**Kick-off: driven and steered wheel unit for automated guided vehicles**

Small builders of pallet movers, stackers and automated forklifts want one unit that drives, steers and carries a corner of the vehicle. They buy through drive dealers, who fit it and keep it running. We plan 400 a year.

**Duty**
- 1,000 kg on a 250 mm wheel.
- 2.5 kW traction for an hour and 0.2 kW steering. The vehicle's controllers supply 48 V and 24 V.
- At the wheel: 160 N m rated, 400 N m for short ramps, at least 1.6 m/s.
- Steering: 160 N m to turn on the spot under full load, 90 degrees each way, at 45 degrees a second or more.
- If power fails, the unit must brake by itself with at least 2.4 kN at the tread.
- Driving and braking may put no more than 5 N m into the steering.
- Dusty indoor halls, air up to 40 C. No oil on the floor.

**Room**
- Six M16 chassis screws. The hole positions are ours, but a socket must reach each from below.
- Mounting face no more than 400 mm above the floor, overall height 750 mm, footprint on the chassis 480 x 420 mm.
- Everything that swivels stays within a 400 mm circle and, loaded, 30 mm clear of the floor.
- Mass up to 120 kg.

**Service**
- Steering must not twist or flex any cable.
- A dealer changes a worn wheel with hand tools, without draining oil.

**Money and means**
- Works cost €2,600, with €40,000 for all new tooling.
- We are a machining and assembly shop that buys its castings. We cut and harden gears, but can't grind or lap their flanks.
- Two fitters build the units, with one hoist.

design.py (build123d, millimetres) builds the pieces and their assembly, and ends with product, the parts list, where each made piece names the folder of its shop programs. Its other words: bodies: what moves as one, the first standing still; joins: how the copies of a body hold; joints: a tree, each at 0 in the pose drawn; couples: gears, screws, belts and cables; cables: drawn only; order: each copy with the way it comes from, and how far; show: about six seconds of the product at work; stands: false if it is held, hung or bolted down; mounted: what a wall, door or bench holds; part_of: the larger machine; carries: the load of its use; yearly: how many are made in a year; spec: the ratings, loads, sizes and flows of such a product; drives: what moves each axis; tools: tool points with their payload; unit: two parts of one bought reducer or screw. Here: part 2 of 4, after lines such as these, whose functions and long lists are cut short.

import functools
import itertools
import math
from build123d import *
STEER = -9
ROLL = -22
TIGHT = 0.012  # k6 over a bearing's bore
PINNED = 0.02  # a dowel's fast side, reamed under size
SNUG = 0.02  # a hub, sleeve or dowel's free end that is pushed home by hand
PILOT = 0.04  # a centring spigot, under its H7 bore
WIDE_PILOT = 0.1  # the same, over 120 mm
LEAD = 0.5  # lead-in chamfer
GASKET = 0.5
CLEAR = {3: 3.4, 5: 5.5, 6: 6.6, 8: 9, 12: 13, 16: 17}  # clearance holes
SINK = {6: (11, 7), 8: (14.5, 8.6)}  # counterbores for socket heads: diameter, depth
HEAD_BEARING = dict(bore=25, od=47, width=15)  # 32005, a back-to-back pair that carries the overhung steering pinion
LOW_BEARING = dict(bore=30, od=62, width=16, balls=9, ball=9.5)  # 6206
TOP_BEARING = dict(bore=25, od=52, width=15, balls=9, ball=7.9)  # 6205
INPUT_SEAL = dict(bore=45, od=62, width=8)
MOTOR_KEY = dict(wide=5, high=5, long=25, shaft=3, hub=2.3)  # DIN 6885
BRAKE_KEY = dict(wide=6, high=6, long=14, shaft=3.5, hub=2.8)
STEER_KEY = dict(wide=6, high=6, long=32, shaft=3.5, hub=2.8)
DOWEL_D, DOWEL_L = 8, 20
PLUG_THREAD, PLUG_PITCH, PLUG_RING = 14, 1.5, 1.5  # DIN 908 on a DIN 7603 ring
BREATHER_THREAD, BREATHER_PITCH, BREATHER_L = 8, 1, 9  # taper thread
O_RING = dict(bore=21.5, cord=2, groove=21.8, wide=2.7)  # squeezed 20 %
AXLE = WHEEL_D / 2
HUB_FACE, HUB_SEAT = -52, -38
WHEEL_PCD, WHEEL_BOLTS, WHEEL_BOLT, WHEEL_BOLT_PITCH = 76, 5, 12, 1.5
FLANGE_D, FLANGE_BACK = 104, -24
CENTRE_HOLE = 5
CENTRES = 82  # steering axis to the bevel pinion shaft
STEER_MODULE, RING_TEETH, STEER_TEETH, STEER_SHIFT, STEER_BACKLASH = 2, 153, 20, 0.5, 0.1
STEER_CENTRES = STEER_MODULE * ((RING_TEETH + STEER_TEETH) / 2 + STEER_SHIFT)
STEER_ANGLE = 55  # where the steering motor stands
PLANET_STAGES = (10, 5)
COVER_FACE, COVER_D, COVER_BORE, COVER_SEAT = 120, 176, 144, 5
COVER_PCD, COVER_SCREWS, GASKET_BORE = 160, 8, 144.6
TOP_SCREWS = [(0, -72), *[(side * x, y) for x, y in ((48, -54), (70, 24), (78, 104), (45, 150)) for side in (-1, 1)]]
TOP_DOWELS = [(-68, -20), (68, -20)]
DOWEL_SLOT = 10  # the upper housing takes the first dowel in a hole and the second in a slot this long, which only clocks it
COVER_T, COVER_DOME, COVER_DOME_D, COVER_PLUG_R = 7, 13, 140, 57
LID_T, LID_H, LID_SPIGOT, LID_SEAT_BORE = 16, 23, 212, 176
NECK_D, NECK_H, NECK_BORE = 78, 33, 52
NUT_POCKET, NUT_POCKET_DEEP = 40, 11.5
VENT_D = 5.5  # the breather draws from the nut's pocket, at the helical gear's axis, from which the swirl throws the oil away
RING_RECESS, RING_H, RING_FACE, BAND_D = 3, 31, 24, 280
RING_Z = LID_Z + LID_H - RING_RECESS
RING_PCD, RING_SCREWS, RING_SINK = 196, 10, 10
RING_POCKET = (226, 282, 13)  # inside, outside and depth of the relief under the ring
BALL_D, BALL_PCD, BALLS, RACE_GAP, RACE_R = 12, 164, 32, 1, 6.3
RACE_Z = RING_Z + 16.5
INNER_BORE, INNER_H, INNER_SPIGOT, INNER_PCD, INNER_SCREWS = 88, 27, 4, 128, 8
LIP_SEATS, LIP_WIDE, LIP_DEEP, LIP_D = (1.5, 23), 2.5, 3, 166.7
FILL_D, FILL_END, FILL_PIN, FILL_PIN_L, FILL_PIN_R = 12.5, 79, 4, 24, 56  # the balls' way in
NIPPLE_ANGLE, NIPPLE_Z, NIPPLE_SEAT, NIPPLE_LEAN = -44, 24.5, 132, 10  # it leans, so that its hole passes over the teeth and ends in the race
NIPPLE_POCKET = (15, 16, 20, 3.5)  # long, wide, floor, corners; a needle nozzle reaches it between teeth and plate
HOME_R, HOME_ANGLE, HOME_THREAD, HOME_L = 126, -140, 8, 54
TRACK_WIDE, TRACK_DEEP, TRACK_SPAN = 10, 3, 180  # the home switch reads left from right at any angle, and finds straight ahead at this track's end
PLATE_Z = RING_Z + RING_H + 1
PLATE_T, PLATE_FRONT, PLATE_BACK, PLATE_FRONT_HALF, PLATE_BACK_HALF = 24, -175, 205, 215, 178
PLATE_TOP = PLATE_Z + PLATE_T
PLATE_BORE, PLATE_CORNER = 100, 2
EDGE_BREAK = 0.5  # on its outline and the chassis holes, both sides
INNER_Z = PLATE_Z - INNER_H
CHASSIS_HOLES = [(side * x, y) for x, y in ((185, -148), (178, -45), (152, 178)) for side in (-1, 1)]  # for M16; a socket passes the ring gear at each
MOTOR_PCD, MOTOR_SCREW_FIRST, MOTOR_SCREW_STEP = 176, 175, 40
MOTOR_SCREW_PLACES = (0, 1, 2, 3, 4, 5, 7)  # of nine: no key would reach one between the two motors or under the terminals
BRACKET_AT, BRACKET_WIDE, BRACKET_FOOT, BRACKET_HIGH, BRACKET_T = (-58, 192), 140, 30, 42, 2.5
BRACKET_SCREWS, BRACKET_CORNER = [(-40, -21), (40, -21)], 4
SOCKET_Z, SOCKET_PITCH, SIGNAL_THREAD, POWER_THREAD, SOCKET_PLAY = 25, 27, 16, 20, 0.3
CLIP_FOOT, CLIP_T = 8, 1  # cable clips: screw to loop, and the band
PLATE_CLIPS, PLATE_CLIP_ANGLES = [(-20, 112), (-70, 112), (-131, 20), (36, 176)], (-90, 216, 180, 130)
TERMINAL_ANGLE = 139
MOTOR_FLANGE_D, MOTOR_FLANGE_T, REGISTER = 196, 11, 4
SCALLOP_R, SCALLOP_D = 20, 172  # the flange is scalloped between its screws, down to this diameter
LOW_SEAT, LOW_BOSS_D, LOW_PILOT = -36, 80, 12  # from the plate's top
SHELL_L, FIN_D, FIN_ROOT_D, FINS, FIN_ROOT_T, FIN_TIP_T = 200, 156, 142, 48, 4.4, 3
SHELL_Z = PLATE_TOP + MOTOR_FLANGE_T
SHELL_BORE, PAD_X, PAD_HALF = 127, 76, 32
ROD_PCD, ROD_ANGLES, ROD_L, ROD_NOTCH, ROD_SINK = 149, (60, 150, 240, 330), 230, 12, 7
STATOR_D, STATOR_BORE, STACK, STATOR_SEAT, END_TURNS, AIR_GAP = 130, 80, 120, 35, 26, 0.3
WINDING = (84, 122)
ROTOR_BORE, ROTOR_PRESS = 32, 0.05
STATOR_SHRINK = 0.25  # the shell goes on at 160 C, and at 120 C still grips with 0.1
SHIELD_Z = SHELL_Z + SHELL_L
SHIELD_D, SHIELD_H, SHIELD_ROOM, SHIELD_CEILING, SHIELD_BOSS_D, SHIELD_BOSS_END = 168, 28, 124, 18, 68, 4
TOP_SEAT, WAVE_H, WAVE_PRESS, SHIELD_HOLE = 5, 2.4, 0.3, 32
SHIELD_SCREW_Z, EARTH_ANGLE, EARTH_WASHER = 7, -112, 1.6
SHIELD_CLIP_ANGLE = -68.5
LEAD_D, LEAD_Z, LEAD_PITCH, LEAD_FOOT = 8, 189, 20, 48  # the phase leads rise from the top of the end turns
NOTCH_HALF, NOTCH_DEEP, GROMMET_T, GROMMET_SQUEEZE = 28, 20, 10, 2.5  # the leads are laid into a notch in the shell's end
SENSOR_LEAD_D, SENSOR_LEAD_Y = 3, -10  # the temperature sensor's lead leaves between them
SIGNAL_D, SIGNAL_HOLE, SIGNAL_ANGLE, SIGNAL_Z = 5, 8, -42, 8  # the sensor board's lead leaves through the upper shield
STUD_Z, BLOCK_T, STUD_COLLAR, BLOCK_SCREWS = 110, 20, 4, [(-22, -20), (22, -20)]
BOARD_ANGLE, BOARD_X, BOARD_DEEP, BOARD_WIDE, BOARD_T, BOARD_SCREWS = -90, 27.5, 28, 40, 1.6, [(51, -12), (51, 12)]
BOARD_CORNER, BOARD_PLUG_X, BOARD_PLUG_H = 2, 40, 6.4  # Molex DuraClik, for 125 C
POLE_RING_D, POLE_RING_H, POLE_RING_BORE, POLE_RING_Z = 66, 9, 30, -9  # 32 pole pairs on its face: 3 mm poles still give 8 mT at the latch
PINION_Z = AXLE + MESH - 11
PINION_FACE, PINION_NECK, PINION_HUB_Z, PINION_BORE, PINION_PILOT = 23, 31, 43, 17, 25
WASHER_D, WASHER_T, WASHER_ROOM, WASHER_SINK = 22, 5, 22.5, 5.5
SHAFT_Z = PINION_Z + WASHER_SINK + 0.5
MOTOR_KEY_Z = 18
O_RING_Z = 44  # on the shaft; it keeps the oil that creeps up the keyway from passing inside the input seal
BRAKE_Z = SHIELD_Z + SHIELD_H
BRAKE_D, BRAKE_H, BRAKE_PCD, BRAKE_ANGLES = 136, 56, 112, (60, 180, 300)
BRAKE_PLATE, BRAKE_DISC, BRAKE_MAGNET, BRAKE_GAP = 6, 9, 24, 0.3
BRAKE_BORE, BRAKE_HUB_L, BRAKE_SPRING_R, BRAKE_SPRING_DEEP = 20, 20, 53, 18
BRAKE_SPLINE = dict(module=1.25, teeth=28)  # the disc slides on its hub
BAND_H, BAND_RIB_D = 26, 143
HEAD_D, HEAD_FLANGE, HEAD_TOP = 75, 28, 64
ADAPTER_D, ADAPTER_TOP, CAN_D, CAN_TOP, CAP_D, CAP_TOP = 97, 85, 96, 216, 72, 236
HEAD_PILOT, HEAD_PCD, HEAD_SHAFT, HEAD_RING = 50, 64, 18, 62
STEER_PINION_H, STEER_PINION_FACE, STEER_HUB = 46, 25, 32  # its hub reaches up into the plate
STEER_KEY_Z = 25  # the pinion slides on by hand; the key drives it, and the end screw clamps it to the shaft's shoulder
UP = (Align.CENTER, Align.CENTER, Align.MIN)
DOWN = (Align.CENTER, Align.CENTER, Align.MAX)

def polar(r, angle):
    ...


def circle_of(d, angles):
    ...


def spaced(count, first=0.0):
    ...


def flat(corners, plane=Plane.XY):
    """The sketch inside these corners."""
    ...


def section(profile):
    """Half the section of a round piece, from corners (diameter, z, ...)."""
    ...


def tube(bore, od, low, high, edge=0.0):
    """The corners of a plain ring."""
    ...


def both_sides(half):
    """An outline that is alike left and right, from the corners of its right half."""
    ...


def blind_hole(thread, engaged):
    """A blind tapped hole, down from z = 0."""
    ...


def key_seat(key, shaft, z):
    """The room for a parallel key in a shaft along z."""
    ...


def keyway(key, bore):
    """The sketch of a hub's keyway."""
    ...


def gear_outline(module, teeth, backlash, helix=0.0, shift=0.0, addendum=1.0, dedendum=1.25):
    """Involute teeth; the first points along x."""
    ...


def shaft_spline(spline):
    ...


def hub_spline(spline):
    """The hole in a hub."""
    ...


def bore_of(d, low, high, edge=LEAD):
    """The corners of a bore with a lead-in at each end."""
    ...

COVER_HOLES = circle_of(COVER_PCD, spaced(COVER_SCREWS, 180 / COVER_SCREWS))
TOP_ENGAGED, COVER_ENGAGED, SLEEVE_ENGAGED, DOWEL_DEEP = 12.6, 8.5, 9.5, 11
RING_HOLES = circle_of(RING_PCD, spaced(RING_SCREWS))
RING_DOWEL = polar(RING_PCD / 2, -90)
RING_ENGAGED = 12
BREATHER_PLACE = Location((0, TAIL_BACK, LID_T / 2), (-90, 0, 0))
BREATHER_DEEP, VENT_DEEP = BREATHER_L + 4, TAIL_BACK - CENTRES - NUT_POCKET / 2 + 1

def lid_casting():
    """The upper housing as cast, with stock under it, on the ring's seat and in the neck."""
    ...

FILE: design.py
def make_upper_housing():
    with BuildPart() as lid:
        add(lid_casting())
        split(bisect_by=Plane.XY)
        # the ring gear's spigot and seat; the neck, which holds the input seal
        revolve(section([(LID_SEAT_BORE - 10, LID_H), (LID_SPIGOT - WIDE_PILOT, LID_H, "C", LEAD), (LID_SPIGOT - WIDE_PILOT, LID_T + 1), (LID_SPIGOT + 10, LID_T + 1),
                         (LID_SPIGOT + 10, NECK_H), (LID_SEAT_BORE - 10, NECK_H)]), Axis.Z, mode=Mode.SUBTRACT)
        revolve(section([(0, 0), (NECK_BORE, 0), (NECK_BORE, NECK_H - INPUT_SEAL["width"]), (INPUT_SEAL["od"], NECK_H - INPUT_SEAL["width"]), (INPUT_SEAL["od"], NECK_H, "C", LEAD),
                         (NECK_D + 5, NECK_H), (NECK_D + 5, NECK_H + 5), (0, NECK_H + 5)]), Axis.Z, mode=Mode.SUBTRACT)
        with Locations((0, CENTRES)):
            Cylinder(NUT_POCKET / 2, NUT_POCKET_DEEP, align=UP, mode=Mode.SUBTRACT)
        with Locations(*[(x, y, LID_T) for x, y in TOP_SCREWS]):
            CounterBoreHole(CLEAR[8] / 2, SINK[8][0] / 2, SINK[8][1])
        with Locations(TOP_DOWELS[0]):
            Hole((DOWEL_D + SNUG) / 2)
        with BuildSketch():
            with Locations(TOP_DOWELS[1]):
                SlotOverall(DOWEL_SLOT, DOWEL_D + SNUG)
        extrude(amount=LID_H, mode=Mode.SUBTRACT)
        with Locations(*[(x, y, LID_H) for x, y in RING_HOLES]):
            add(blind_hole(8, RING_ENGAGED), mode=Mode.SUBTRACT)
        with Locations((*RING_DOWEL, LID_H)):
            Cylinder((DOWEL_D - PINNED) / 2, DOWEL_DEEP, align=DOWN, mode=Mode.SUBTRACT)
        core = BREATHER_THREAD - BREATHER_PITCH
        with Locations(BREATHER_PLACE * Pos(0, 0, 1)):
            Cylinder(BREATHER_THREAD / 2, BREATHER_L + 2, align=DOWN, mode=Mode.SUBTRACT)
            Cylinder(core / 2, BREATHER_DEEP + 1, align=DOWN, mode=Mode.SUBTRACT)
            Cylinder(VENT_D / 2, VENT_DEEP + 1, align=DOWN, mode=Mode.SUBTRACT)
        with Locations(BREATHER_PLACE * Pos(0, 0, -BREATHER_DEEP)):
            Cone(0, core / 2, 0.3 * core, align=DOWN, mode=Mode.SUBTRACT)
    return lid.part


SIDE_COVER = [
    (0, 5), (80, 5), (92, 0), (COVER_BORE - 10, 0, "R", 2), (COVER_BORE - 9, -COVER_SEAT + 1), (COVER_BORE - WIDE_PILOT, -COVER_SEAT + 1, "C", LEAD), (COVER_BORE - WIDE_PILOT, 0), (COVER_D, 0, "C", LEAD),
    (COVER_D, COVER_T, "C", 1), (COVER_DOME_D + 6, COVER_T, "R", 1), (COVER_DOME_D, COVER_DOME, "R", 2), (0, COVER_DOME),
]
DRAIN = (0, COVER_PLUG_R)


def make_side_cover():
    with BuildPart() as cover:
        revolve(section(SIDE_COVER), Axis.Z)
        with Locations(*COVER_HOLES):
            Hole(CLEAR[6] / 2)
        with Locations(DRAIN):
            Hole(PLUG_THREAD / 2)
    return cover.part


def make_cover_gasket():
    with BuildPart() as gasket:
        with BuildSketch():
            Circle(COVER_D / 2)
            Circle(GASKET_BORE / 2, mode=Mode.SUBTRACT)
            with Locations(*COVER_HOLES):
                Circle(CLEAR[6] / 2, mode=Mode.SUBTRACT)
        extrude(amount=GASKET)
    return gasket.part


# ================================================================ slewing ring
def race(side, z):
    """The corners of a gothic-arch race, which a ball touches at 45 degrees: side 1 in the outer ring, -1 on the inner one."""
    off = (RACE_R - BALL_D / 2 - 0.02) * math.sqrt(0.5)
    half, deep = math.sqrt(RACE_R**2 - (RACE_GAP + off) ** 2) - off, math.sqrt(RACE_R**2 - off**2) - off
    edge = BALL_PCD + side * 2 * RACE_GAP
    return [(edge, z + side * half), (BALL_PCD + side * 2 * deep, z, "arc", -RACE_R), (edge, z - side * half, "arc", -RACE_R)]


RING_D = STEER_MODULE * (RING_TEETH + 2)
RING_BORE, INNER_D = BALL_PCD + 2 * RACE_GAP, BALL_PCD - 2 * RACE_GAP
RING_BLANK = [
    (RING_BORE, RING_RECESS, "C", LEAD), (LID_SPIGOT, RING_RECESS), (LID_SPIGOT, 0, "C", LEAD), (RING_D, 0), (RING_D, RING_FACE), (BAND_D, RING_FACE),
    (BAND_D, RING_H, "C", LEAD), (RING_BORE, RING_H, "C", LEAD), *race(1, RACE_Z - RING_Z),
]
TRACK_ANGLES = [HOME_ANGLE + math.degrees(side * TRACK_WIDE / 2 / HOME_R) - span for side, span in ((1, TRACK_SPAN), (-1, 0))]
NIPPLE_PLACE = Rot(0, 0, NIPPLE_ANGLE) * Pos(NIPPLE_SEAT, 0, NIPPLE_Z) * Rot(0, 90 - NIPPLE_LEAN, 0)
NIPPLE_THREAD, GREASE_WAY = 8, 49  # depths


def make_ring_gear():
    long, wide, floor, corner = NIPPLE_POCKET
    with BuildPart() as ring:
        revolve(section([(BAND_D + 10 if d == RING_D else d, *rest) for d, *rest in RING_BLANK]), Axis.Z)
        revolve(section(tube(RING_POCKET[0], RING_POCKET[1], 0, RING_POCKET[2])), Axis.Z, mode=Mode.SUBTRACT)
        with BuildSketch():
            add(gear_outline(STEER_MODULE, RING_TEETH, STEER_BACKLASH))
            Circle(BAND_D / 2 + 4, mode=Mode.SUBTRACT)
        extrude(amount=RING_FACE, dir=(0, 0, 1))
        with Locations(*[(x, y, RING_H) for x, y in RING_HOLES]):
            CounterBoreHole(CLEAR[8] / 2, SINK[8][0] / 2, RING_SINK)
        with Locations(RING_DOWEL):
            Hole(DOWEL_D / 2)
        with BuildSketch(Plane.XY.offset(RING_H)):  # the home switch's track
            SlotArc(Edge.make_circle(HOME_R, start_angle=TRACK_ANGLES[0], end_angle=TRACK_ANGLES[1]), TRACK_WIDE)
        extrude(amount=-TRACK_DEEP, mode=Mode.SUBTRACT)
        with BuildSketch(Plane.XY.offset(floor).rotated((0, 0, NIPPLE_ANGLE))):  # the grease nipple's pocket, and its way to the race
            with Locations((NIPPLE_SEAT + long / 2, 0)):
                RectangleRounded(long, wide, corner)
        extrude(amount=RING_H, mode=Mode.SUBTRACT)
        with Locations(NIPPLE_PLACE * Pos(0, 0, 1)):
            Cylinder(3, NIPPLE_THREAD + 1, align=DOWN, mode=Mode.SUBTRACT)
            Cylinder(2.5, GREASE_WAY + 1, align=DOWN, mode=Mode.SUBTRACT)
    return ring.part


def lip_groove(z):
    return [(INNER_D, z), (INNER_D - 2 * LIP_DEEP, z), (INNER_D - 2 * LIP_DEEP, z + LIP_WIDE), (INNER_D, z + LIP_WIDE)]


INNER_RING = [
    (INNER_BORE, 0, "C", LEAD), (INNER_D, 0, "C", LEAD), *lip_groove(LIP_SEATS[0]), *race(-1, RACE_Z - INNER_Z), *lip_groove(LIP_SEATS[1]), (INNER_D, INNER_H, "C", LEAD),
    (PLATE_BORE - PILOT, INNER_H), (PLATE_BORE - PILOT, INNER_H + INNER_SPIGOT, "C", LEAD), (INNER_BORE, INNER_H + INNER_SPIGOT, "C", LEAD),
]
INNER_HOLES = circle_of(INNER_PCD, spaced(INNER_SCREWS, 180 / INNER_SCREWS))


def make_inner_ring():
    with BuildPart() as ring:
        revolve(section(INNER_RING), Axis.Z)
        with Locations(*INNER_HOLES):
            Hole(4)
        with Locations(Location((0, 0, RACE_Z - INNER_Z), (0, 90, 0))):
            Cylinder(FILL_D / 2, INNER_D, align=UP, mode=Mode.SUBTRACT)
        with Locations((FILL_PIN_R, 0)):
            Hole((FILL_PIN - PINNED) / 2)
    return ring.part


FILL_START = INNER_BORE / 2 + 0.5
BALL_PLUG = [(0, 0), (FILL_D - SNUG, 0, "C", LEAD), (FILL_D - SNUG, FILL_END - FILL_START, "C", 0.3), (0, FILL_END - FILL_START)]
FILL_GROOVE = BALL_PCD / 2 - FILL_START - 0.3  # a little deeper than the race, so that it carries no load


def make_ball_plug():
    with BuildPart() as plug:
        revolve(section(BALL_PLUG), Axis.Z)
        with Locations((0, 0, FILL_GROOVE)):
            Cylinder(BALL_D / 2, 2 * FILL_D, rotation=(90, 0, 0), mode=Mode.SUBTRACT)
        with Locations((0, 0, FILL_PIN_R - FILL_START)):
            Cylinder(FILL_PIN / 2, 2 * FILL_D, rotation=(0, 90, 0), mode=Mode.SUBTRACT)
    return plug.part


# ================================================================ plate and socket bracket
PLATE = both_sides([(PLATE_FRONT_HALF, PLATE_FRONT, "R", PLATE_CORNER), (PLATE_BACK_HALF, PLATE_BACK, "R", PLATE_CORNER)])
MOTOR_ANGLES = [MOTOR_SCREW_FIRST + MOTOR_SCREW_STEP * k for k in MOTOR_SCREW_PLACES]
HEAD_AT = polar(STEER_CENTRES, STEER_ANGLE)
HEAD_TAPS = circle_of(HEAD_PCD, spaced(6, STEER_ANGLE))
HEAD_HOLES = HEAD_TAPS[1:3] + HEAD_TAPS[4:]  # these four lie outside the ring gear, so the gearmotor lifts out with its pinion
PLATE_HEAD_HOLES = [(HEAD_AT[0] + x, HEAD_AT[1] + y) for x, y in HEAD_HOLES]
PLATE_BRACKET_HOLES = [(BRACKET_AT[0] + x, BRACKET_AT[1] + y) for x, y in BRACKET_SCREWS]
HOME_AT = polar(HOME_R, HOME_ANGLE)
BRACKET_ENGAGED, CLIP_ENGAGED = 13.5, 13


def make_mounting_plate():
    with BuildPart() as plate:
        extrude(flat(PLATE), PLATE_T, dir=(0, 0, 1))
        with Locations(*CHASSIS_HOLES):
            Hole(CLEAR[16] / 2)
        chamfer(plate.edges().filter_by(Plane.XY), EDGE_BREAK)
        for at, d in (((0, 0), PLATE_BORE), (HEAD_AT, HEAD_PILOT)):
            revolve(Pos(*at) * section(bore_of(d, 0, PLATE_T)), Axis((*at, 0), (0, 0, 1)), mode=Mode.SUBTRACT)
        with Locations(*[(x, y, PLATE_T) for x, y in INNER_HOLES]):
            CounterBoreHole(CLEAR[8] / 2, SINK[8][0] / 2, SINK[8][1])
        with Locations(*circle_of(MOTOR_PCD, MOTOR_ANGLES), HOME_AT):
            Hole(4)
        with Locations(*[Location((x, y, 0), (180, 0, 0)) for x, y in PLATE_HEAD_HOLES]):
            CounterBoreHole(CLEAR[6] / 2, SINK[6][0] / 2, SINK[6][1])
        with Locations(*[(x, y, PLATE_T) for x, y in PLATE_BRACKET_HOLES]):
            add(blind_hole(6, BRACKET_ENGAGED), mode=Mode.SUBTRACT)
        with Locations(*[(x, y, PLATE_T) for x, y in PLATE_CLIPS]):
            add(blind_hole(5, CLIP_ENGAGED), mode=Mode.SUBTRACT)
    return plate.part


SOCKETS = [((k - 2) * SOCKET_PITCH, POWER_THREAD if k == 4 else SIGNAL_THREAD) for k in range(5)]  # home switch, motor sensors, brake, steering encoder, steering motor


def make_socket_bracket():
    with BuildPart() as bracket:
        extrude(flat([(-BRACKET_FOOT, 0), (0, 0, "R", 2 * BRACKET_T), (0, BRACKET_HIGH), (-BRACKET_T, BRACKET_HIGH), (-BRACKET_T, BRACKET_T, "R", BRACKET_T), (-BRACKET_FOOT, BRACKET_T)], Plane.YZ), BRACKET_WIDE / 2, both=True)
        fillet(bracket.edges().filter_by(Axis.Y).group_by(Axis.Z)[-1] + bracket.edges().filter_by(Axis.Z).group_by(Axis.Y)[0], BRACKET_CORNER)
        with Locations(*BRACKET_SCREWS):
            Hole(CLEAR[6] / 2)
        for x, thread in SOCKETS:
            with Locations(Location((x, 0, SOCKET_Z), (90, 0, 0))):
                Hole((thread + SOCKET_PLAY) / 2)
    return bracket.part


# ================================================================ traction motor
ROD_HOLES = circle_of(ROD_PCD, ROD_ANGLES)
FLANGE_HOLES = circle_of(MOTOR_PCD, [a - TERMINAL_ANGLE for a in MOTOR_ANGLES])
SCALLOP_ANGLES = spaced(360 // MOTOR_SCREW_STEP, MOTOR_SCREW_FIRST + MOTOR_SCREW_STEP / 2 - TERMINAL_ANGLE)
CIRCLIP_Z, CIRCLIP_GROOVE, CIRCLIP_SLOT = LOW_SEAT + LOW_BEARING["width"], 65, 2.15  # DIN 472
LOWER_SHIELD = [
    (54, LOW_SEAT - 4, "C", LEAD), (LOW_BOSS_D, LOW_SEAT - 4, "C", 1), (LOW_BOSS_D, -LOW_PILOT, "R", 3), (PLATE_BORE - PILOT, -LOW_PILOT, "C", 1), (PLATE_BORE - PILOT, 0), (MOTOR_FLANGE_D, 0, "C", LEAD),
    (MOTOR_FLANGE_D, MOTOR_FLANGE_T, "C", 1), (STATOR_D - WIDE_PILOT, MOTOR_FLANGE_T), (STATOR_D - WIDE_PILOT, MOTOR_FLANGE_T + REGISTER, "C", LEAD), (116, MOTOR_FLANGE_T + REGISTER),
    (108, MOTOR_FLANGE_T - 1), (92, MOTOR_FLANGE_T - 1), (LOW_BEARING["od"], -LOW_PILOT), (LOW_BEARING["od"], CIRCLIP_Z + CIRCLIP_SLOT), (CIRCLIP_GROOVE, CIRCLIP_Z + CIRCLIP_SLOT),
    (CIRCLIP_GROOVE, CIRCLIP_Z), (LOW_BEARING["od"], CIRCLIP_Z), (LOW_BEARING["od"], LOW_SEAT), (54, LOW_SEAT),
]


def make_lower_shield():
    with BuildPart() as shield:
        revolve(section(LOWER_SHIELD), Axis.Z)
        with Locations(*circle_of(SCALLOP_D + 2 * SCALLOP_R, SCALLOP_ANGLES)):
            Hole(SCALLOP_R)
        with Locations(*FLANGE_HOLES):
            Hole(CLEAR[8] / 2)
        with Locations(*ROD_HOLES):
            Hole(2.5)
    return shield.part


def shell_outline():
    """The extrusion's outside: rounded fins, and a flat pad for the terminals."""
    root, tip = FIN_ROOT_D / 2, FIN_D / 2
    foot = math.sqrt(root**2 - PAD_HALF**2)
    corners = [(foot, -PAD_HALF, "arc", root), (PAD_X, -PAD_HALF, "R", 2), (PAD_X, PAD_HALF, "R", 2), (foot, PAD_HALF)]
    for angle in spaced(FINS, 180 / FINS):
        if 30 < angle < 330:
            at_root, at_tip = math.degrees(FIN_ROOT_T / FIN_ROOT_D), math.degrees(FIN_TIP_T / FIN_D)
            corners += [(*polar(root, angle - at_root), "arc", root), (*polar(tip, angle - at_tip), "R", 1.2), (*polar(tip, angle + at_tip), "R", 1.2), polar(root, angle + at_root)]
    return corners


STATOR_FIT = STATOR_D - STATOR_SHRINK
SHELL_BORES = [
    (STATOR_D + 1, 0), (STATOR_D, LEAD), (STATOR_D, REGISTER + 2), (SHELL_BORE, REGISTER + 2), (SHELL_BORE, STATOR_SEAT), (STATOR_FIT, STATOR_SEAT),
    (STATOR_FIT, STATOR_SEAT + STACK), (STATOR_D, STATOR_SEAT + STACK + 2), (STATOR_D, SHELL_L - 1), (STATOR_D + 2, SHELL_L),
]
NOTCH_Z, NOTCH_CORNER = SHELL_L - NOTCH_DEEP, 6
LEAD_HOLES = [(k * LEAD_PITCH, LEAD_Z) for k in (-1, 0, 1)]
BLOCK_HOLES = [(y, STUD_Z + z) for y, z in BLOCK_SCREWS]
PAD = Plane.YZ.offset(PAD_X)
BLOCK_ENGAGED = 8


def lead_notch(top):
    """The corners of the notch in the terminal pad, and of the grommet that fills it."""
    return both_sides([(NOTCH_HALF, NOTCH_Z, "R", NOTCH_CORNER), (NOTCH_HALF, top)])


def make_finned_shell():
    with BuildPart() as shell:
        extrude(flat(shell_outline()), SHELL_L, dir=(0, 0, 1))
        revolve(section([(0, 0), *SHELL_BORES, (0, SHELL_L)]), Axis.Z, mode=Mode.SUBTRACT)
        extrude(flat(lead_notch(SHELL_L + 1), PAD), 22, dir=(-1, 0, 0), mode=Mode.SUBTRACT)
        with Locations(*[PAD.location * Pos(y, z) for y, z in BLOCK_HOLES]):
            add(blind_hole(5, BLOCK_ENGAGED), mode=Mode.SUBTRACT)
    return shell.part


GROMMET = lead_notch(SHELL_L + GROMMET_SQUEEZE)


def make_lead_grommet():
    """Drawn free: the upper shield squeezes it by 11 %, round the leads and into the notch."""
    with BuildPart() as grommet:
        with BuildSketch():
            add(flat(GROMMET))
            with Locations(*LEAD_HOLES):
                Circle(LEAD_D / 2, mode=Mode.SUBTRACT)
            with Locations((SENSOR_LEAD_Y, LEAD_Z)):
                Circle(SENSOR_LEAD_D / 2, mode=Mode.SUBTRACT)
        extrude(amount=GROMMET_T, dir=(0, 0, 1))
    return grommet.part


WAVE_Z = TOP_SEAT + TOP_BEARING["width"]
UPPER_SHIELD = [
    (SHIELD_ROOM, -REGISTER), (STATOR_D - WIDE_PILOT, -REGISTER, "C", LEAD), (STATOR_D - WIDE_PILOT, 0), (SHIELD_D, 0, "C", 1), (SHIELD_D, SHIELD_H, "R", 2), (SHIELD_HOLE, SHIELD_H, "C", LEAD),
    (SHIELD_HOLE, WAVE_Z + WAVE_H), (TOP_BEARING["od"], WAVE_Z + WAVE_H), (TOP_BEARING["od"], SHIELD_BOSS_END, "C", LEAD), (SHIELD_ROOM, SHIELD_BOSS_END),
]
BRAKE_HOLES = circle_of(BRAKE_PCD, BRAKE_ANGLES)
SHIELD_CLIP, SHIELD_EARTH = (Rot(0, 0, angle) * Pos(SHIELD_D / 2, 0, SHIELD_SCREW_Z) * Rot(0, 90, 0) for angle in (SHIELD_CLIP_ANGLE, EARTH_ANGLE))
SHIELD_BUSH = Rot(0, 0, SIGNAL_ANGLE) * Pos(SHIELD_D / 2, 0, SIGNAL_Z) * Rot(0, 90, 0)
BOARD_PLACE = Rot(0, 0, BOARD_ANGLE) * Pos(0, 0, SHIELD_BOSS_END) * Rot(180, 0, 0)
BOARD_ENGAGED, EARTH_ENGAGED = 6.5, 13


def shield_pocket():
    """The cast room between the upper shield's skirt and its bearing boss, open but for the sensor board's pad."""
    with BuildPart() as pocket:
        revolve(section([(SHIELD_BOSS_D - 1.6, -8), (SHIELD_ROOM - 3.2, -8), (SHIELD_ROOM - 4.6, SHIELD_CEILING, "R", 2), (SHIELD_BOSS_D + 0.4, SHIELD_CEILING, "R", 3)]), Axis.Z)
        with BuildSketch(Plane.XY.offset(SHIELD_CEILING).rotated((0, 0, BOARD_ANGLE))):
            Rectangle(SHIELD_D / 2, BOARD_WIDE, align=(Align.MIN, Align.CENTER))
        extrude(amount=SHIELD_BOSS_END - SHIELD_CEILING - 2, taper=2, mode=Mode.SUBTRACT)
    return pocket.part


def make_upper_shield():
    with BuildPart() as shield:
        revolve(section(UPPER_SHIELD), Axis.Z)
        add(shield_pocket(), mode=Mode.SUBTRACT)
        with BuildSketch(Plane.XY.offset(SHIELD_H)):  # notches for the tie rods' heads
            for angle in ROD_ANGLES:
                with Locations(polar(ROD_PCD / 2 + 10, angle)):
                    SlotCenterToCenter(20, ROD_NOTCH, rotation=angle)
        extrude(amount=-ROD_SINK, mode=Mode.SUBTRACT)
        with Locations(*ROD_HOLES):
            Hole(CLEAR[5] / 2)
        with Locations(*[(x, y, SHIELD_H) for x, y in BRAKE_HOLES]):
            Cylinder(3, SHIELD_H - SHIELD_CEILING + 3, align=DOWN, mode=Mode.SUBTRACT)
        with Locations(*[BOARD_PLACE * Pos(x, y) for x, y in BOARD_SCREWS]):
            add(blind_hole(3, BOARD_ENGAGED), mode=Mode.SUBTRACT)
        with Locations(SHIELD_CLIP):
            add(blind_hole(5, CLIP_ENGAGED), mode=Mode.SUBTRACT)
        with Locations(SHIELD_EARTH):
            add(blind_hole(6, EARTH_ENGAGED), mode=Mode.SUBTRACT)
        with Locations(SHIELD_BUSH):
            Cylinder(SIGNAL_HOLE / 2, SHIELD_D - SHIELD_ROOM + 10, mode=Mode.SUBTRACT)
    return shield.part


BRAKE_HUB_Z = BRAKE_Z + BRAKE_PLATE
ROTOR_Z = SHELL_Z + STATOR_SEAT
SHAFT_STEPS = [  # diameter, and the height above the floor at which it ends
    (PINION_BORE - SNUG, PINION_Z + PINION_HUB_Z + 1),
    (PINION_PILOT - SNUG, PLATE_TOP + LOW_SEAT + 0.5),
    (LOW_BEARING["bore"] + TIGHT, PLATE_TOP + CIRCLIP_Z),
    (37, ROTOR_Z),
    (ROTOR_BORE + ROTOR_PRESS, SHIELD_Z + POLE_RING_Z),
    (POLE_RING_BORE - PILOT, SHIELD_Z + TOP_SEAT),
    (TOP_BEARING["bore"] + TIGHT, SHIELD_Z + WAVE_Z + 1),
    (24, BRAKE_HUB_Z),
    (BRAKE_BORE - SNUG, BRAKE_HUB_Z + BRAKE_HUB_L + 4),
]
SHAFT_L = SHAFT_STEPS[-1][1] - SHAFT_Z
SHAFT_GROOVE = (19, BRAKE_HUB_Z + BRAKE_HUB_L - SHAFT_Z, 1.3)  # DIN 471: diameter, place, width
BRAKE_KEY_Z = BRAKE_HUB_Z + BRAKE_HUB_L / 2 - SHAFT_Z
END_ENGAGED = 14.5


def motor_shaft_profile():
    corners = [(0, 0), (SHAFT_STEPS[0][0], 0, "C", LEAD)]
    for (d, z), (next_d, _) in zip(SHAFT_STEPS, SHAFT_STEPS[1:]):
        low, high = (min(d, next_d), z - SHAFT_Z), (max(d, next_d), z - SHAFT_Z, "C", min(LEAD, abs(next_d - d) / 5))
        corners += [low, high] if next_d > d else [high, low]
    pilot, o_ring_end = SHAFT_STEPS[1][0], O_RING_Z + O_RING["wide"]
    corners[4:4] = [(pilot, O_RING_Z), (O_RING["groove"], O_RING_Z), (O_RING["groove"], o_ring_end), (pilot, o_ring_end)]
    end, (groove, z, wide) = SHAFT_STEPS[-1][0], SHAFT_GROOVE
    return [*corners, (end, z), (groove, z), (groove, z + wide), (end, z + wide), (end, SHAFT_L, "C", LEAD), (CENTRE_HOLE, SHAFT_L), (0, SHAFT_L - CENTRE_HOLE / 2)]


def make_motor_shaft():
    with BuildPart() as shaft:
        revolve(section(motor_shaft_profile()), Axis.Z)
        add(key_seat(MOTOR_KEY, PINION_BORE, MOTOR_KEY_Z), mode=Mode.SUBTRACT)
        add(key_seat(BRAKE_KEY, BRAKE_BORE, BRAKE_KEY_Z), mode=Mode.SUBTRACT)
        with Locations(Rot(180, 0, 0)):
            add(blind_hole(6, END_ENGAGED), mode=Mode.SUBTRACT)
    return shaft.part

def make_sensor_board():
    """A two-axis Hall latch over the pole ring; its lead is plugged in before the upper shield goes on."""
    with BuildPart() as board:
        with BuildSketch():
            with Locations((BOARD_X + BOARD_DEEP / 2, 0)):
                RectangleRounded(BOARD_DEEP, BOARD_WIDE, BOARD_CORNER)
            with Locations(*BOARD_SCREWS):
                Circle(1.6, mode=Mode.SUBTRACT)
        extrude(amount=BOARD_T)
    return board.part


# ================================================================ bought: fasteners, bearings, seals
def turned(profile):
    with BuildPart() as part:
        revolve(section(profile), Axis.Z)
    return part.part


def make_cap_screw(d, length):
    """ISO 4762"""
    head, key = {3: (5.5, 2.5), 5: (8.5, 4), 6: (10, 5), 8: (13, 6)}[d]
    with BuildPart() as screw:
        revolve(section([(0, -length), (d, -length, "C", min(0.6, 0.12 * d)), (d, 0), (head, 0), (head, d, "C", d / 10), (0, d)]), Axis.Z)
        with BuildSketch(Plane.XY.offset(d)):
            RegularPolygon(key / 2, 6, major_radius=False)
        extrude(amount=-0.55 * d, mode=Mode.SUBTRACT)
    return screw.part


def make_end_screw():
    """ISO 10642 M6 x 20"""
    with BuildPart() as screw:
        revolve(section([(0, -20), (6, -20, "C", 0.6), (6, -3.72), (13.44, 0), (0, 0)]), Axis.Z)
        with BuildSketch():
            RegularPolygon(2, 6, major_radius=False)
        extrude(amount=-2.6, mode=Mode.SUBTRACT)
    return screw.part


def hexagon(flats, low, high):
    """A hexagon whose corners are turned off at both ends."""
    with BuildPart() as part:
        with BuildSketch(Plane.XY.offset(low)):
            RegularPolygon(flats / 2, 6, major_radius=False)
        extrude(amount=high - low)
        edge = min(0.07 * flats, (high - low) / 4)
        revolve(section([(0, low), (0.96 * flats, low), (1.2 * flats, low + edge), (1.2 * flats, high - edge), (0.96 * flats, high), (0, high)]), Axis.Z, mode=Mode.INTERSECT)
    return part.part


def make_nut(thread, flats, high):
    with BuildPart() as nut:
        add(hexagon(flats, 0, high))
        Hole(thread / 2)
    return nut.part


WHEEL_BOLT_L = FLANGE_BACK - HUB_FACE


def make_wheel_bolt():
    with BuildPart() as bolt:
        revolve(section([(0, -WHEEL_BOLT_L), (WHEEL_BOLT, -WHEEL_BOLT_L, "C", 1), (WHEEL_BOLT, 0), (26, 0, "C", 0.4), (26, 3.5, "R", 1.2), (17, 5), (0, 5)]), Axis.Z)
        add(hexagon(17, 3, 18))
        revolve(section([(0, 17), (12, 17), (14, 18), (0, 18)]), Axis.Z, mode=Mode.SUBTRACT)
    return bolt.part


def make_lock_nut(size):
    """A slotted shaft nut with a nylon insert."""
    thread, od, high = size["thread"], size["od"], size["high"]
    with BuildPart() as nut:
        revolve(section([(thread, 0), (od, 0, "C", 1), (od, 0.7 * high), (od - 5, 0.7 * high), (od - 5, high, "R", 1), (thread, high)]), Axis.Z)
        with PolarLocations(od / 2, 4):
            Box(4, od / 8, 2 * high, mode=Mode.SUBTRACT)
    return nut.part


def make_key(key):
    with BuildPart() as part:
        with BuildSketch():
            SlotOverall(key["long"], key["wide"])
        extrude(amount=key["high"])
        chamfer(part.edges().filter_by(Plane.XY), 0.3)
    return part.part


def make_shim_ring(bore, thick):
    """DIN 988"""
    return turned(tube(bore + 0.06, bore + 10, 0, thick))


def make_dowel(d, length):
    return turned(tube(0, d, 0, length, d / 10))


TAPER = 14  # the cups' cone angle


def taper_apex(size):
    return -(size["bore"] + size["od"] + 0.7 * size["roller"]) / 4 / math.tan(math.radians(TAPER))


def make_taper_cup(size):
    race = [2 * (z - taper_apex(size)) * math.tan(math.radians(TAPER)) + 0.08 for z in (0, size["cup"])]
    return turned([(race[0], 0), (size["od"], 0, "R", 1), (size["od"], size["cup"]), (race[1], size["cup"])])


def make_taper_cone(size):
    apex, width, roller = taper_apex(size), size["width"], size["roller"]
    low, high = width - 0.87 * size["cone"], width - 0.19 * size["cone"]
    middle = ((low + high) / 2 - apex) / math.cos(math.radians(TAPER - 2))
    half, long = math.atan(roller / 2 / middle), high - low - 0.4
    lean = math.radians(TAPER) - half
    small, large = [2 * (z - apex) * math.tan(lean - half) + 0.2 for z in (low, high)]
    cage = [2 * (z - apex) * math.tan(lean) + 0.3 * roller for z in (low - 1, high + 0.5)]
    with BuildPart() as cone:
        revolve(section([(size["bore"], width - size["cone"]), (small + 0.25 * roller, width - size["cone"]), (small + 0.25 * roller, low - 1), (small, low - 1), (small, low), (large, high),
                         (large, high + 0.6), (large + 0.6 * roller, high + 0.6), (large + 0.6 * roller, width), (size["bore"], width, "R", 1)]), Axis.Z)
        with Locations(*[Rot(0, 0, a) * Pos(0, 0, apex) * Rot(0, math.degrees(lean), 0) * Pos(0, 0, middle) for a in spaced(size["rollers"])]):
            Cone((middle - long / 2) * math.tan(half), (middle + long / 2) * math.tan(half), long)
        revolve(section([(cage[0] - 1.4, low - 1), (cage[0], low - 1), (cage[1], high + 0.5), (cage[1] - 1.4, high + 0.5)]), Axis.Z)
    return cone.part


def make_bearing_inner(size):
    """The inner ring with its balls and cage."""
    pitch, ball, width = (size["bore"] + size["od"]) / 2, size["ball"], size["width"]
    with BuildPart() as ring:
        revolve(section(tube(size["bore"], pitch - 0.64 * ball, 0, width, 0.3)), Axis.Z)
        revolve(section(tube(pitch - 3, pitch + 3, width / 2 - 0.7, width / 2 + 0.7)), Axis.Z)
        with Locations((0, 0, width / 2)):
            with PolarLocations(pitch / 2, size["balls"]):
                Sphere(ball / 2)
    return ring.part


def make_bearing_outer(size):
    """The outer ring with its two seals."""
    pitch, ball, width = (size["bore"] + size["od"]) / 2, size["ball"], size["width"]
    lip, land = pitch - 0.64 * ball + 0.2, pitch + 0.64 * ball
    with BuildPart() as ring:
        revolve(section(tube(land, size["od"], 0, width, 0.3)), Axis.Z)
        for z in (0.5, width - 1.7):
            revolve(section(tube(lip, land + 1, z, z + 1.2)), Axis.Z)
        with Locations((0, 0, width / 2)):
            Torus(pitch / 2, ball / 2 + 0.03, mode=Mode.SUBTRACT)
    return ring.part


def make_shaft_seal(size):
    """As fitted, with case and lip at their seats' sizes; the air side lies on z = 0."""
    bore, room, width = size["bore"], size["od"] - size["bore"], size["width"]
    case = [(0.93, 0), (1, 0.1), (1, 0.9), (0.93, 1), (0.76, 1), (0.72, 0.95), (0.72, 0.28)]
    lip = [(0.3, 0.28), (0.25, 0.42), (0.3, 0.56), (0.41, 0.62), (0.41, 0.72), (0.3, 0.95), (0.23, 0.95), (0, 0.72), (0.2, 0.28), (0, 0.1), (0, 0.04), (0.22, 0)]
    return turned([*[(bore + a * room, b * width) for a, b in case], *[(bore + 2 * a * width, b * width) for a, b in lip]])


def make_lip_seal():
    root = INNER_D - 2 * LIP_DEEP
    return turned([(root, 0), (INNER_D - 1, 0), (LIP_D, 1.2), (LIP_D, 1.8), (INNER_D - 1, LIP_WIDE), (root, LIP_WIDE)])


def make_o_ring():
    with BuildPart() as ring:
        Torus((O_RING["bore"] + O_RING["cord"]) / 2, O_RING["cord"] / 2)
    return ring.part


def make_ball():
    with BuildPart() as ball:
        Sphere(BALL_D / 2)
    return ball.part


def make_bore_circlip():
    """DIN 472, 62 x 2"""
    with BuildPart() as ring:
        with BuildSketch():
            Circle(CIRCLIP_GROOVE / 2)
            with Locations((0, -1.1)):
                Circle(CIRCLIP_GROOVE / 2 - 4.4, mode=Mode.SUBTRACT)
            with Locations((-6.5, -27.3), (6.5, -27.3)):
                Circle(3.2)
                Circle(1.25, mode=Mode.SUBTRACT)
            Rectangle(8, CIRCLIP_GROOVE, align=(Align.CENTER, Align.MAX), mode=Mode.SUBTRACT)
        extrude(amount=2)
    return ring.part


def make_shaft_circlip():
    """DIN 471, 20 x 1.2"""
    with BuildPart() as ring:
        with BuildSketch():
            with Locations((0, 0.5)):
                Circle(SHAFT_GROOVE[0] / 2 + 2.1)
            with Locations((-3.8, -11), (3.8, -11)):
                Circle(2.3)
                Circle(1, mode=Mode.SUBTRACT)
            Circle(SHAFT_GROOVE[0] / 2, mode=Mode.SUBTRACT)
            Rectangle(3.6, SHAFT_GROOVE[0], align=(Align.CENTER, Align.MAX), mode=Mode.SUBTRACT)
        extrude(amount=1.2)
    return ring.part


def make_wave_washer():
    sheet = 0.6
    wave = (WAVE_H + WAVE_PRESS - sheet) / 2
    inside, outside = [Edge.make_spline([(*polar(d / 2, a), wave + wave * math.cos(math.radians(3 * a))) for a in spaced(36)], periodic=True) for d in (43.5, 51.6)]
    with BuildPart() as washer:
        extrude(Face.make_surface_from_curves(inside, outside), amount=sheet, dir=(0, 0, 1))
    return washer.part


def make_oil_plug():
    with BuildPart() as plug:
        revolve(section([(0, -12), (PLUG_THREAD, -12, "C", 1), (PLUG_THREAD, 0), (19, 0), (19, 3, "C", 0.5), (0, 3)]), Axis.Z)
        with BuildSketch(Plane.XY.offset(3)):
            RegularPolygon(3, 6, major_radius=False)
        extrude(amount=-7, mode=Mode.SUBTRACT)
    return plug.part


def make_breather():
    with BuildPart() as breather:
        revolve(section([(0, -BREATHER_L), (BREATHER_THREAD, -BREATHER_L, "C", 0.7), (BREATHER_THREAD, 4), (10, 4), (10, 9, "R", 2), (0, 9)]), Axis.Z)
        add(hexagon(11, 0, 4))
        with Locations((0, 0, -BREATHER_L)):
            Cylinder(2, BREATHER_L + 6, align=UP, mode=Mode.SUBTRACT)
    return breather.part


def make_grease_nipple():
    """DIN 71412 A, M6"""
    with BuildPart() as nipple:
        revolve(section([(2.5, -5.5), (6, -5.5, "C", 0.6), (6, 3), (4.9, 4.4), (4.9, 5.8), (6.5, 6.8), (6.5, 7.9), (3.2, 10.5), (2, 10.5), (2, 9.6), (0, 9.6), (0, 3), (2.5, 3)]), Axis.Z)
        with BuildSketch():
            RegularPolygon(3.5, 6, major_radius=False, rotation=30)
            Circle(2, mode=Mode.SUBTRACT)
        extrude(amount=3)
    return nipple.part


# ================================================================ bought: motor kit, brake, wiring
def stator_slots():
    with BuildSketch() as slots:
        with PolarLocations(STATOR_BORE / 2 + 9, 24):
            SlotOverall(14, 6.5)
    return slots.sketch


def make_stator_core():
    with BuildPart() as core:
        revolve(section(tube(STATOR_BORE, STATOR_D, 0, STACK, 0.3)), Axis.Z)
        extrude(stator_slots(), STACK, mode=Mode.SUBTRACT)
    return core.part


def make_stator_winding():
    with BuildPart() as winding:
        extrude(stator_slots(), STACK)
        for face, end in ((0, -END_TURNS), (STACK, STACK + END_TURNS)):
            revolve(section([(WINDING[0] - 1, face), (WINDING[1], face), (WINDING[1], end, "R", 6), (WINDING[0] - 1, end, "R", 6)]), Axis.Z)
    return winding.part


def make_cage_rotor():
    d = STATOR_BORE - 2 * AIR_GAP
    return turned([(ROTOR_BORE, 0, "C", LEAD), (50, 0), (52, -10, "R", 2), (d - 4, -10, "R", 2), (d - 2, 0), (d, 0), (d, STACK), (d - 2, STACK),
                   (d - 4, STACK + 10, "R", 2), (52, STACK + 10, "R", 2), (50, STACK), (ROTOR_BORE, STACK, "C", LEAD)])


def make_temperature_sensor():
    with BuildPart() as sensor:
        Box(5, 14, 3, align=UP)
        fillet(sensor.edges().group_by(Axis.Z)[-1], 1)
    return sensor.part


BRAKE_SPRINGS = circle_of(2 * BRAKE_SPRING_R, spaced(6, 30))
BRAKE_COIL = (56, 88, 22)  # inside, outside, depth
BRAKE_SCREW_Z = BRAKE_H - SINK[6][1]


def make_brake_magnet():
    """The magnet body, on three sleeves over the friction plate."""
    with BuildPart() as magnet:
        revolve(section([(44, BRAKE_MAGNET), (BRAKE_D, BRAKE_MAGNET), (BRAKE_D, BRAKE_H, "C", 1), (44, BRAKE_H, "C", 1)]), Axis.Z)
        revolve(section(tube(40, BRAKE_D, 0, BRAKE_PLATE, 0.3)), Axis.Z)
        with Locations(*BRAKE_HOLES):
            Cylinder(5, BRAKE_MAGNET, align=UP)
        revolve(section(tube(*BRAKE_COIL[:2], BRAKE_MAGNET, BRAKE_MAGNET + BRAKE_COIL[2])), Axis.Z, mode=Mode.SUBTRACT)
        with Locations(*[(x, y, BRAKE_MAGNET) for x, y in BRAKE_SPRINGS]):
            Cylinder(4.5, BRAKE_SPRING_DEEP, align=UP, mode=Mode.SUBTRACT)
        with Locations(*[(x, y, BRAKE_H) for x, y in BRAKE_HOLES]):
            CounterBoreHole(3.2, SINK[6][0] / 2, SINK[6][1])
    return magnet.part


def make_brake_armature():
    with BuildPart() as armature:
        revolve(section(tube(42, BRAKE_D - 2, BRAKE_PLATE + BRAKE_DISC, BRAKE_MAGNET - BRAKE_GAP, 0.3)), Axis.Z)
        with Locations(*BRAKE_HOLES):
            Hole(5.08)
    return armature.part


def make_brake_hub():
    """Keyed to the motor shaft, between its shoulder and the circlip."""
    with BuildPart() as hub:
        with BuildSketch():
            add(shaft_spline(BRAKE_SPLINE))
            Circle(BRAKE_BORE / 2, mode=Mode.SUBTRACT)
            add(keyway(BRAKE_KEY, BRAKE_BORE), mode=Mode.SUBTRACT)
        extrude(amount=BRAKE_HUB_L, dir=(0, 0, 1))
    return hub.part


def make_brake_disc():
    """The lined disc floats on the hub's spline, and so follows wear and the motor's growth with heat."""
    low, high = BRAKE_PLATE, BRAKE_PLATE + BRAKE_DISC
    with BuildPart() as disc:
        revolve(section([(0, low + 2), (70, low + 2), (70, low), (98, low), (98, high), (70, high), (70, high - 2), (0, high - 2)]), Axis.Z)
        extrude(hub_spline(BRAKE_SPLINE), high, dir=(0, 0, 1), mode=Mode.SUBTRACT)
    return disc.part


def make_dust_band():
    bore, rib, waist = BRAKE_D - 0.8, BAND_RIB_D, BRAKE_D + 2.5
    return turned([(bore, 0), (rib, 0, "R", 1), (rib, 5, "R", 2), (waist, 8, "R", 1), (rib, 11, "R", 2), (rib, 14, "R", 2), (waist, 16.5, "R", 0.8),
                   (rib, 19, "R", 2), (rib, 23, "R", 3), (BRAKE_D + 1.5, BAND_H), (bore, BAND_H)])


STUDS = [(k * LEAD_PITCH, 0) for k in (-1, 0, 1)]
BLOCK_SCREW_Z = 8


def make_terminal_block():
    with BuildPart() as block:
        with BuildSketch():
            with Locations((0, -8)):
                RectangleRounded(2 * PAD_HALF - 4, 42, 3)
        extrude(amount=BLOCK_T)
        chamfer(block.edges().group_by(Axis.Z)[-1], 1)
        with Locations(*[(x, y, BLOCK_T) for x, y in STUDS]):
            Cylinder(4, 12, align=DOWN, mode=Mode.SUBTRACT)
        with Locations(*[(x, y, BLOCK_T) for x, y in BLOCK_SCREWS]):
            CounterBoreHole(CLEAR[5] / 2, 5, BLOCK_T - BLOCK_SCREW_Z)
    return block.part


def make_terminal_stud():
    return turned([(0, -12), (8, -12), (8, 0), (15, 0), (15, STUD_COLLAR), (8, STUD_COLLAR), (8, STUD_COLLAR + 22, "C", 0.8), (0, STUD_COLLAR + 22)])


LUG_T, LUG_END, LUG_TUBE = 2, 23.5, 7.5


def make_cable_lug():
    with BuildPart() as lug:
        with BuildSketch():
            Circle(6.5)
            Rectangle(8.5, 13, align=(Align.MIN, Align.CENTER))
            Circle(4.2, mode=Mode.SUBTRACT)
        extrude(amount=LUG_T)
        for x, wide, high, corner in ((8.5, 13, LUG_T, 0.4), (12.5, LUG_TUBE, LUG_TUBE, 3.7)):
            with BuildSketch(Plane.YZ.offset(x)):
                with Locations((0, high / 2)):
                    RectangleRounded(wide, high, corner)
        loft()
        with BuildSketch(Plane.YZ.offset(12.5)):
            with Locations((0, LUG_TUBE / 2)):
                Circle(LUG_TUBE / 2)
                Circle(2.75, mode=Mode.SUBTRACT)
        extrude(amount=LUG_END - 12.5)
    return lug.part


def make_bush(cable, hole):
    return turned([(cable + 0.2, -12), (hole, -12, "C", 0.5), (hole, 0), (hole + 4, 0), (hole + 4, 2, "R", 1), (cable + 0.2, 2)])


def make_cable_clip(d):
    loop = d / 2 + CLIP_T
    with BuildPart() as clip:
        with BuildSketch(Plane.XZ):
            with Locations((-CLIP_FOOT - loop, loop)):
                Circle(loop)
                with Locations((0, -loop)):
                    Rectangle(CLIP_FOOT + loop + 6, 2 * CLIP_T, align=(Align.MIN, Align.MIN))
                Circle(loop - CLIP_T + 0.05, mode=Mode.SUBTRACT)
        extrude(amount=6, both=True)
        fillet(clip.edges().filter_by(Axis.Z).group_by(Axis.X)[-1], 5)
        Hole(2.65)
    return clip.part


SOCKET_TAIL, SOCKET_FACE, SOCKET_CUP, SOCKET_DEEP, SOCKET_NUT_Z = 9, 10, 4, 9, 2
SOCKET_MATE, SOCKET_CORE, SOCKET_PCD, SOCKET_KEY = 12, 8.4, 5.5, 0.9  # M12 connectors, IEC 61076-2-101
SOCKET_KEYS = {"A": [90], "B": [], "D": [90, 270]}  # keying B has a rib instead
SIGNAL_SOCKETS = {  # keying, pins, volts, amps; no two are alike, so that the brake's 48 V can't be plugged into a sensor
    "Home": ("A", 4, 250, 4), "Sensor": ("A", 8, 30, 2), "Brake": ("B", 5, 60, 4), "Encoder": ("D", 4, 250, 4),
}


def socket_pins(name):
    """The contacts' places, and the plug's pin diameter."""
    pins = SIGNAL_SOCKETS[name][1]
    return circle_of(SOCKET_PCD, spaced(7, 116) if pins == 8 else spaced(4, 45)) + [(0, 0)] * (pins > 4), 0.8 if pins == 8 else 1


def make_socket_shell():
    with BuildPart() as shell:
        revolve(section([(SOCKET_MATE, -SOCKET_TAIL), (SIGNAL_THREAD, -SOCKET_TAIL), (SIGNAL_THREAD, -3), (20, -3), (20, 0), (SIGNAL_THREAD, 0),
                         (SIGNAL_THREAD, SOCKET_FACE, "C", 0.4), (SOCKET_MATE, SOCKET_FACE)]), Axis.Z)
    return shell.part


def make_socket_insert(name):
    keying, (spots, pin) = SIGNAL_SOCKETS[name][0], socket_pins(name)
    with BuildPart() as insert:
        with Locations((0, 0, -SOCKET_TAIL)):
            Cylinder(SOCKET_MATE / 2 - 0.03, SOCKET_TAIL + SOCKET_FACE - SOCKET_DEEP, align=UP)
            Cylinder(SOCKET_CORE / 2, SOCKET_TAIL + SOCKET_FACE - 0.5, align=UP)
        for angle in SOCKET_KEYS[keying]:
            with Locations(Rot(0, 0, angle) * Pos(SOCKET_CORE / 2, 0, SOCKET_FACE)):
                Box(0.7, SOCKET_KEY, 2 * SOCKET_DEEP, mode=Mode.SUBTRACT)
        if keying == "B":
            with Locations((0, SOCKET_CORE / 2, SOCKET_FACE - 0.5)):
                Box(SOCKET_KEY, 1.2, SOCKET_DEEP, align=DOWN)
        with Locations(*spots):
            Hole(pin / 2 + 0.23)
    return insert.part


def make_socket_contacts(name):
    spots, pin = socket_pins(name)
    low, high = -SOCKET_TAIL - SOCKET_CUP, SOCKET_FACE - 0.8
    with BuildPart() as contacts:
        with BuildSketch(Plane.XY.offset(low)):
            with Locations(*spots):
                Circle(pin / 2 + 0.2)
        extrude(amount=high - low)
        for z, depth in ((high, -SOCKET_DEEP), (low, SOCKET_CUP - 0.8)):  # for the plug's pins, and for the solder
            with BuildSketch(Plane.XY.offset(z)):
                with Locations(*spots):
                    Circle(pin / 2 + 0.02)
            extrude(amount=depth, mode=Mode.SUBTRACT)
    return contacts.part


def make_socket_nut():
    with BuildPart() as nut:
        with BuildSketch(Plane.XY.offset(SOCKET_NUT_Z)):
            RegularPolygon(9.5, 6, major_radius=False)
            Circle(SIGNAL_THREAD / 2 + 0.04, mode=Mode.SUBTRACT)
        extrude(amount=3)
    return nut.part


def make_power_socket():
    """A keyed panel socket, fitted from behind."""
    thread = POWER_THREAD
    with BuildPart() as socket:
        revolve(section([(0, -SOCKET_TAIL), (thread, -SOCKET_TAIL), (thread, -3), (thread + 4, -3), (thread + 4, 0), (thread, 0), (thread, 11, "C", 0.5),
                         (thread - 4, 11), (thread - 4, 2), (thread - 7.6, 2), (thread - 7.6, 10.5), (0, 10.5)]), Axis.Z)
        with Locations((0, 0, 11)):
            with PolarLocations(thread / 2 - 6.6, 2):
                Cylinder(1.2, 7, align=DOWN, mode=Mode.SUBTRACT)
            with Locations((0, thread / 2 - 3.8)):
                Box(1, 0.8, 9, align=DOWN, mode=Mode.SUBTRACT)
    return socket.part


def make_home_switch():
    return turned([(0, 0), (HOME_THREAD, 0, "C", 0.4), (HOME_THREAD, HOME_L - 10), (HOME_THREAD - 1, HOME_L - 10), (HOME_THREAD - 1, HOME_L - 8), (HOME_THREAD, HOME_L - 8), (HOME_THREAD, HOME_L, "C", 0.8), (0, HOME_L)])


# ================================================================ bought: steering gearmotor
HEAD_SCREW_Z, HEAD_ENGAGED = PLATE_Z + SINK[6][1], 13
OUTPUT_D, ARMATURE_SHAFT, CAN_BORE = HEAD_BEARING["bore"], 12, 88
HEAD_SEATS = (1, 18)
HEAD_BOSS = HEAD_SEATS[1] + HEAD_BEARING["width"]
OUTPUT_SUN_Z, INPUT_SUN_Z = HEAD_BOSS + 6, HEAD_BOSS + 22  # the tops of the two planet carriers
STEER_PINION_Z = RING_Z - PLATE_TOP


def make_gearhead_flange():
    with BuildPart() as flange:
        revolve(section([(OUTPUT_D + 0.06, -6), (HEAD_PILOT - PILOT, -6, "C", LEAD), (HEAD_PILOT - PILOT, 0), (HEAD_D, 0, "C", LEAD), (HEAD_D, HEAD_FLANGE, "C", 0.3),
                         (HEAD_RING - PILOT, HEAD_FLANGE), (HEAD_RING - PILOT, HEAD_BOSS, "C", LEAD), (HEAD_BEARING["od"], HEAD_BOSS), (HEAD_BEARING["od"], HEAD_SEATS[0]),
                         (OUTPUT_D + 0.06, HEAD_SEATS[0])]), Axis.Z)
        with Locations(*HEAD_TAPS):
            Cylinder(3, HEAD_ENGAGED + 3, align=UP, mode=Mode.SUBTRACT)
    return flange.part


def planets(ratio, low, high):
    """Three planets, at their pitch size, on their pins."""
    sun = HEAD_RING / (ratio - 1)
    with BuildPart() as set_:
        with Locations((0, 0, low)):
            with PolarLocations((HEAD_RING + sun) / 4, 3):
                Cylinder((HEAD_RING - sun) / 4 - 0.05, high - low, align=UP)
                Cylinder(4, 2)
    return set_.part


def make_gearhead_output():
    shoulder = STEER_PINION_Z + STEER_PINION_H
    end = STEER_PINION_Z + WASHER_SINK + 0.5
    with BuildPart() as output:
        revolve(section([(0, end), (HEAD_SHAFT - SNUG, end, "C", LEAD), (HEAD_SHAFT - SNUG, shoulder), (OUTPUT_D, shoulder), (OUTPUT_D, HEAD_BOSS + 0.1), (32, HEAD_BOSS + 0.1),
                         (32, HEAD_BOSS + 1), (56, HEAD_BOSS + 1), (56, OUTPUT_SUN_Z), (0, OUTPUT_SUN_Z)]), Axis.Z)
        add(planets(PLANET_STAGES[1], OUTPUT_SUN_Z + 0.5, INPUT_SUN_Z - 5))
        add(key_seat(STEER_KEY, HEAD_SHAFT, STEER_PINION_Z + STEER_KEY_Z), mode=Mode.SUBTRACT)
        with Locations((0, 0, end)):
            Cylinder(3, END_ENGAGED + 3, align=UP, mode=Mode.SUBTRACT)
    return output.part


def make_gearhead_carrier():
    sun = HEAD_RING / (PLANET_STAGES[1] - 1)
    with BuildPart() as carrier:
        revolve(section([(0, OUTPUT_SUN_Z + 0.1), (sun, OUTPUT_SUN_Z + 0.1), (sun, INPUT_SUN_Z - 4.5), (56, INPUT_SUN_Z - 4.5), (56, INPUT_SUN_Z), (0, INPUT_SUN_Z)]), Axis.Z)
        add(planets(PLANET_STAGES[0], INPUT_SUN_Z + 0.5, HEAD_TOP - 0.1))
    return carrier.part


def make_motor_adapter():
    bore = ARMATURE_SHAFT + 0.06
    return turned([(bore, HEAD_TOP), (ADAPTER_D, HEAD_TOP, "C", LEAD), (ADAPTER_D, ADAPTER_TOP, "C", 0.3), (CAN_BORE - 6, ADAPTER_TOP), (CAN_BORE - 10, HEAD_TOP + 8),
                   (38, HEAD_TOP + 8), (36, ADAPTER_TOP), (bore, ADAPTER_TOP)])


def make_motor_can():
    bore = ARMATURE_SHAFT + 0.06
    return turned([(CAN_BORE, ADAPTER_TOP), (CAN_D, ADAPTER_TOP), (CAN_D, CAN_TOP, "R", 2), (bore, CAN_TOP), (bore, CAN_TOP - 12), (36, CAN_TOP - 12), (38, CAN_TOP - 5), (CAN_BORE, CAN_TOP - 5)])


def make_motor_magnet():
    with BuildPart() as magnet:
        revolve(section(tube(CAN_BORE - 18, CAN_BORE, ADAPTER_TOP + 16, ADAPTER_TOP + 84, 0.5)), Axis.Z, 140)
    return magnet.part


def make_motor_brush():
    with BuildPart() as brush:
        with Locations((14.1, 0, CAN_TOP - 26)):
            Box(20, 8, 10, align=(Align.MIN, Align.CENTER, Align.MIN))
            with Locations((10, 0, 0)):
                Box(14, 12, 21, align=(Align.MIN, Align.CENTER, Align.MIN))
    return brush.part


def make_steering_armature():
    """Sun, shaft, wound core, commutator and the encoder's disc."""
    sun, core, low = HEAD_RING / (PLANET_STAGES[0] - 1), CAN_BORE - 19, ADAPTER_TOP
    return turned([
        (0, INPUT_SUN_Z + 0.5), (sun, INPUT_SUN_Z + 0.5), (sun, HEAD_TOP), (ARMATURE_SHAFT, HEAD_TOP), (ARMATURE_SHAFT, low + 0.1), (18, low + 0.1), (18, low + 6), (core - 10, low + 6, "R", 8),
        (core - 10, low + 20), (core, low + 20), (core, low + 80), (core - 10, low + 80), (core - 10, low + 96, "R", 8), (28, low + 96), (28, CAN_TOP - 14), (18, CAN_TOP - 14), (18, CAN_TOP - 12.1),
        (ARMATURE_SHAFT, CAN_TOP - 12.1), (ARMATURE_SHAFT, CAN_TOP + 6), (40, CAN_TOP + 6), (40, CAN_TOP + 9), (0, CAN_TOP + 9),
    ])


def make_encoder_cap():
    return turned([(CAP_D - 5, CAN_TOP), (CAP_D, CAN_TOP), (CAP_D, CAP_TOP, "R", 2), (0, CAP_TOP), (0, CAP_TOP - 2.5), (CAP_D - 5, CAP_TOP - 2.5)])


def make_steering_encoder():
    with BuildPart() as reader:
        with Locations((21, 0, CAN_TOP)):
            Box(9, 18, 12, align=(Align.MIN, Align.CENTER, Align.MIN))
    return reader.part


# ================================================================ places
STEERED = Rot(0, 0, STEER)
HOUSING = STEERED * Pos(0, 0, AXLE)
ON_AXLE = HOUSING * Rot(-90, 0, 0)  # z runs along the axle, toward the leg
WHEEL = ON_AXLE * Rot(0, 0, ROLL)
FLIP = Rot(180, 0, 0)
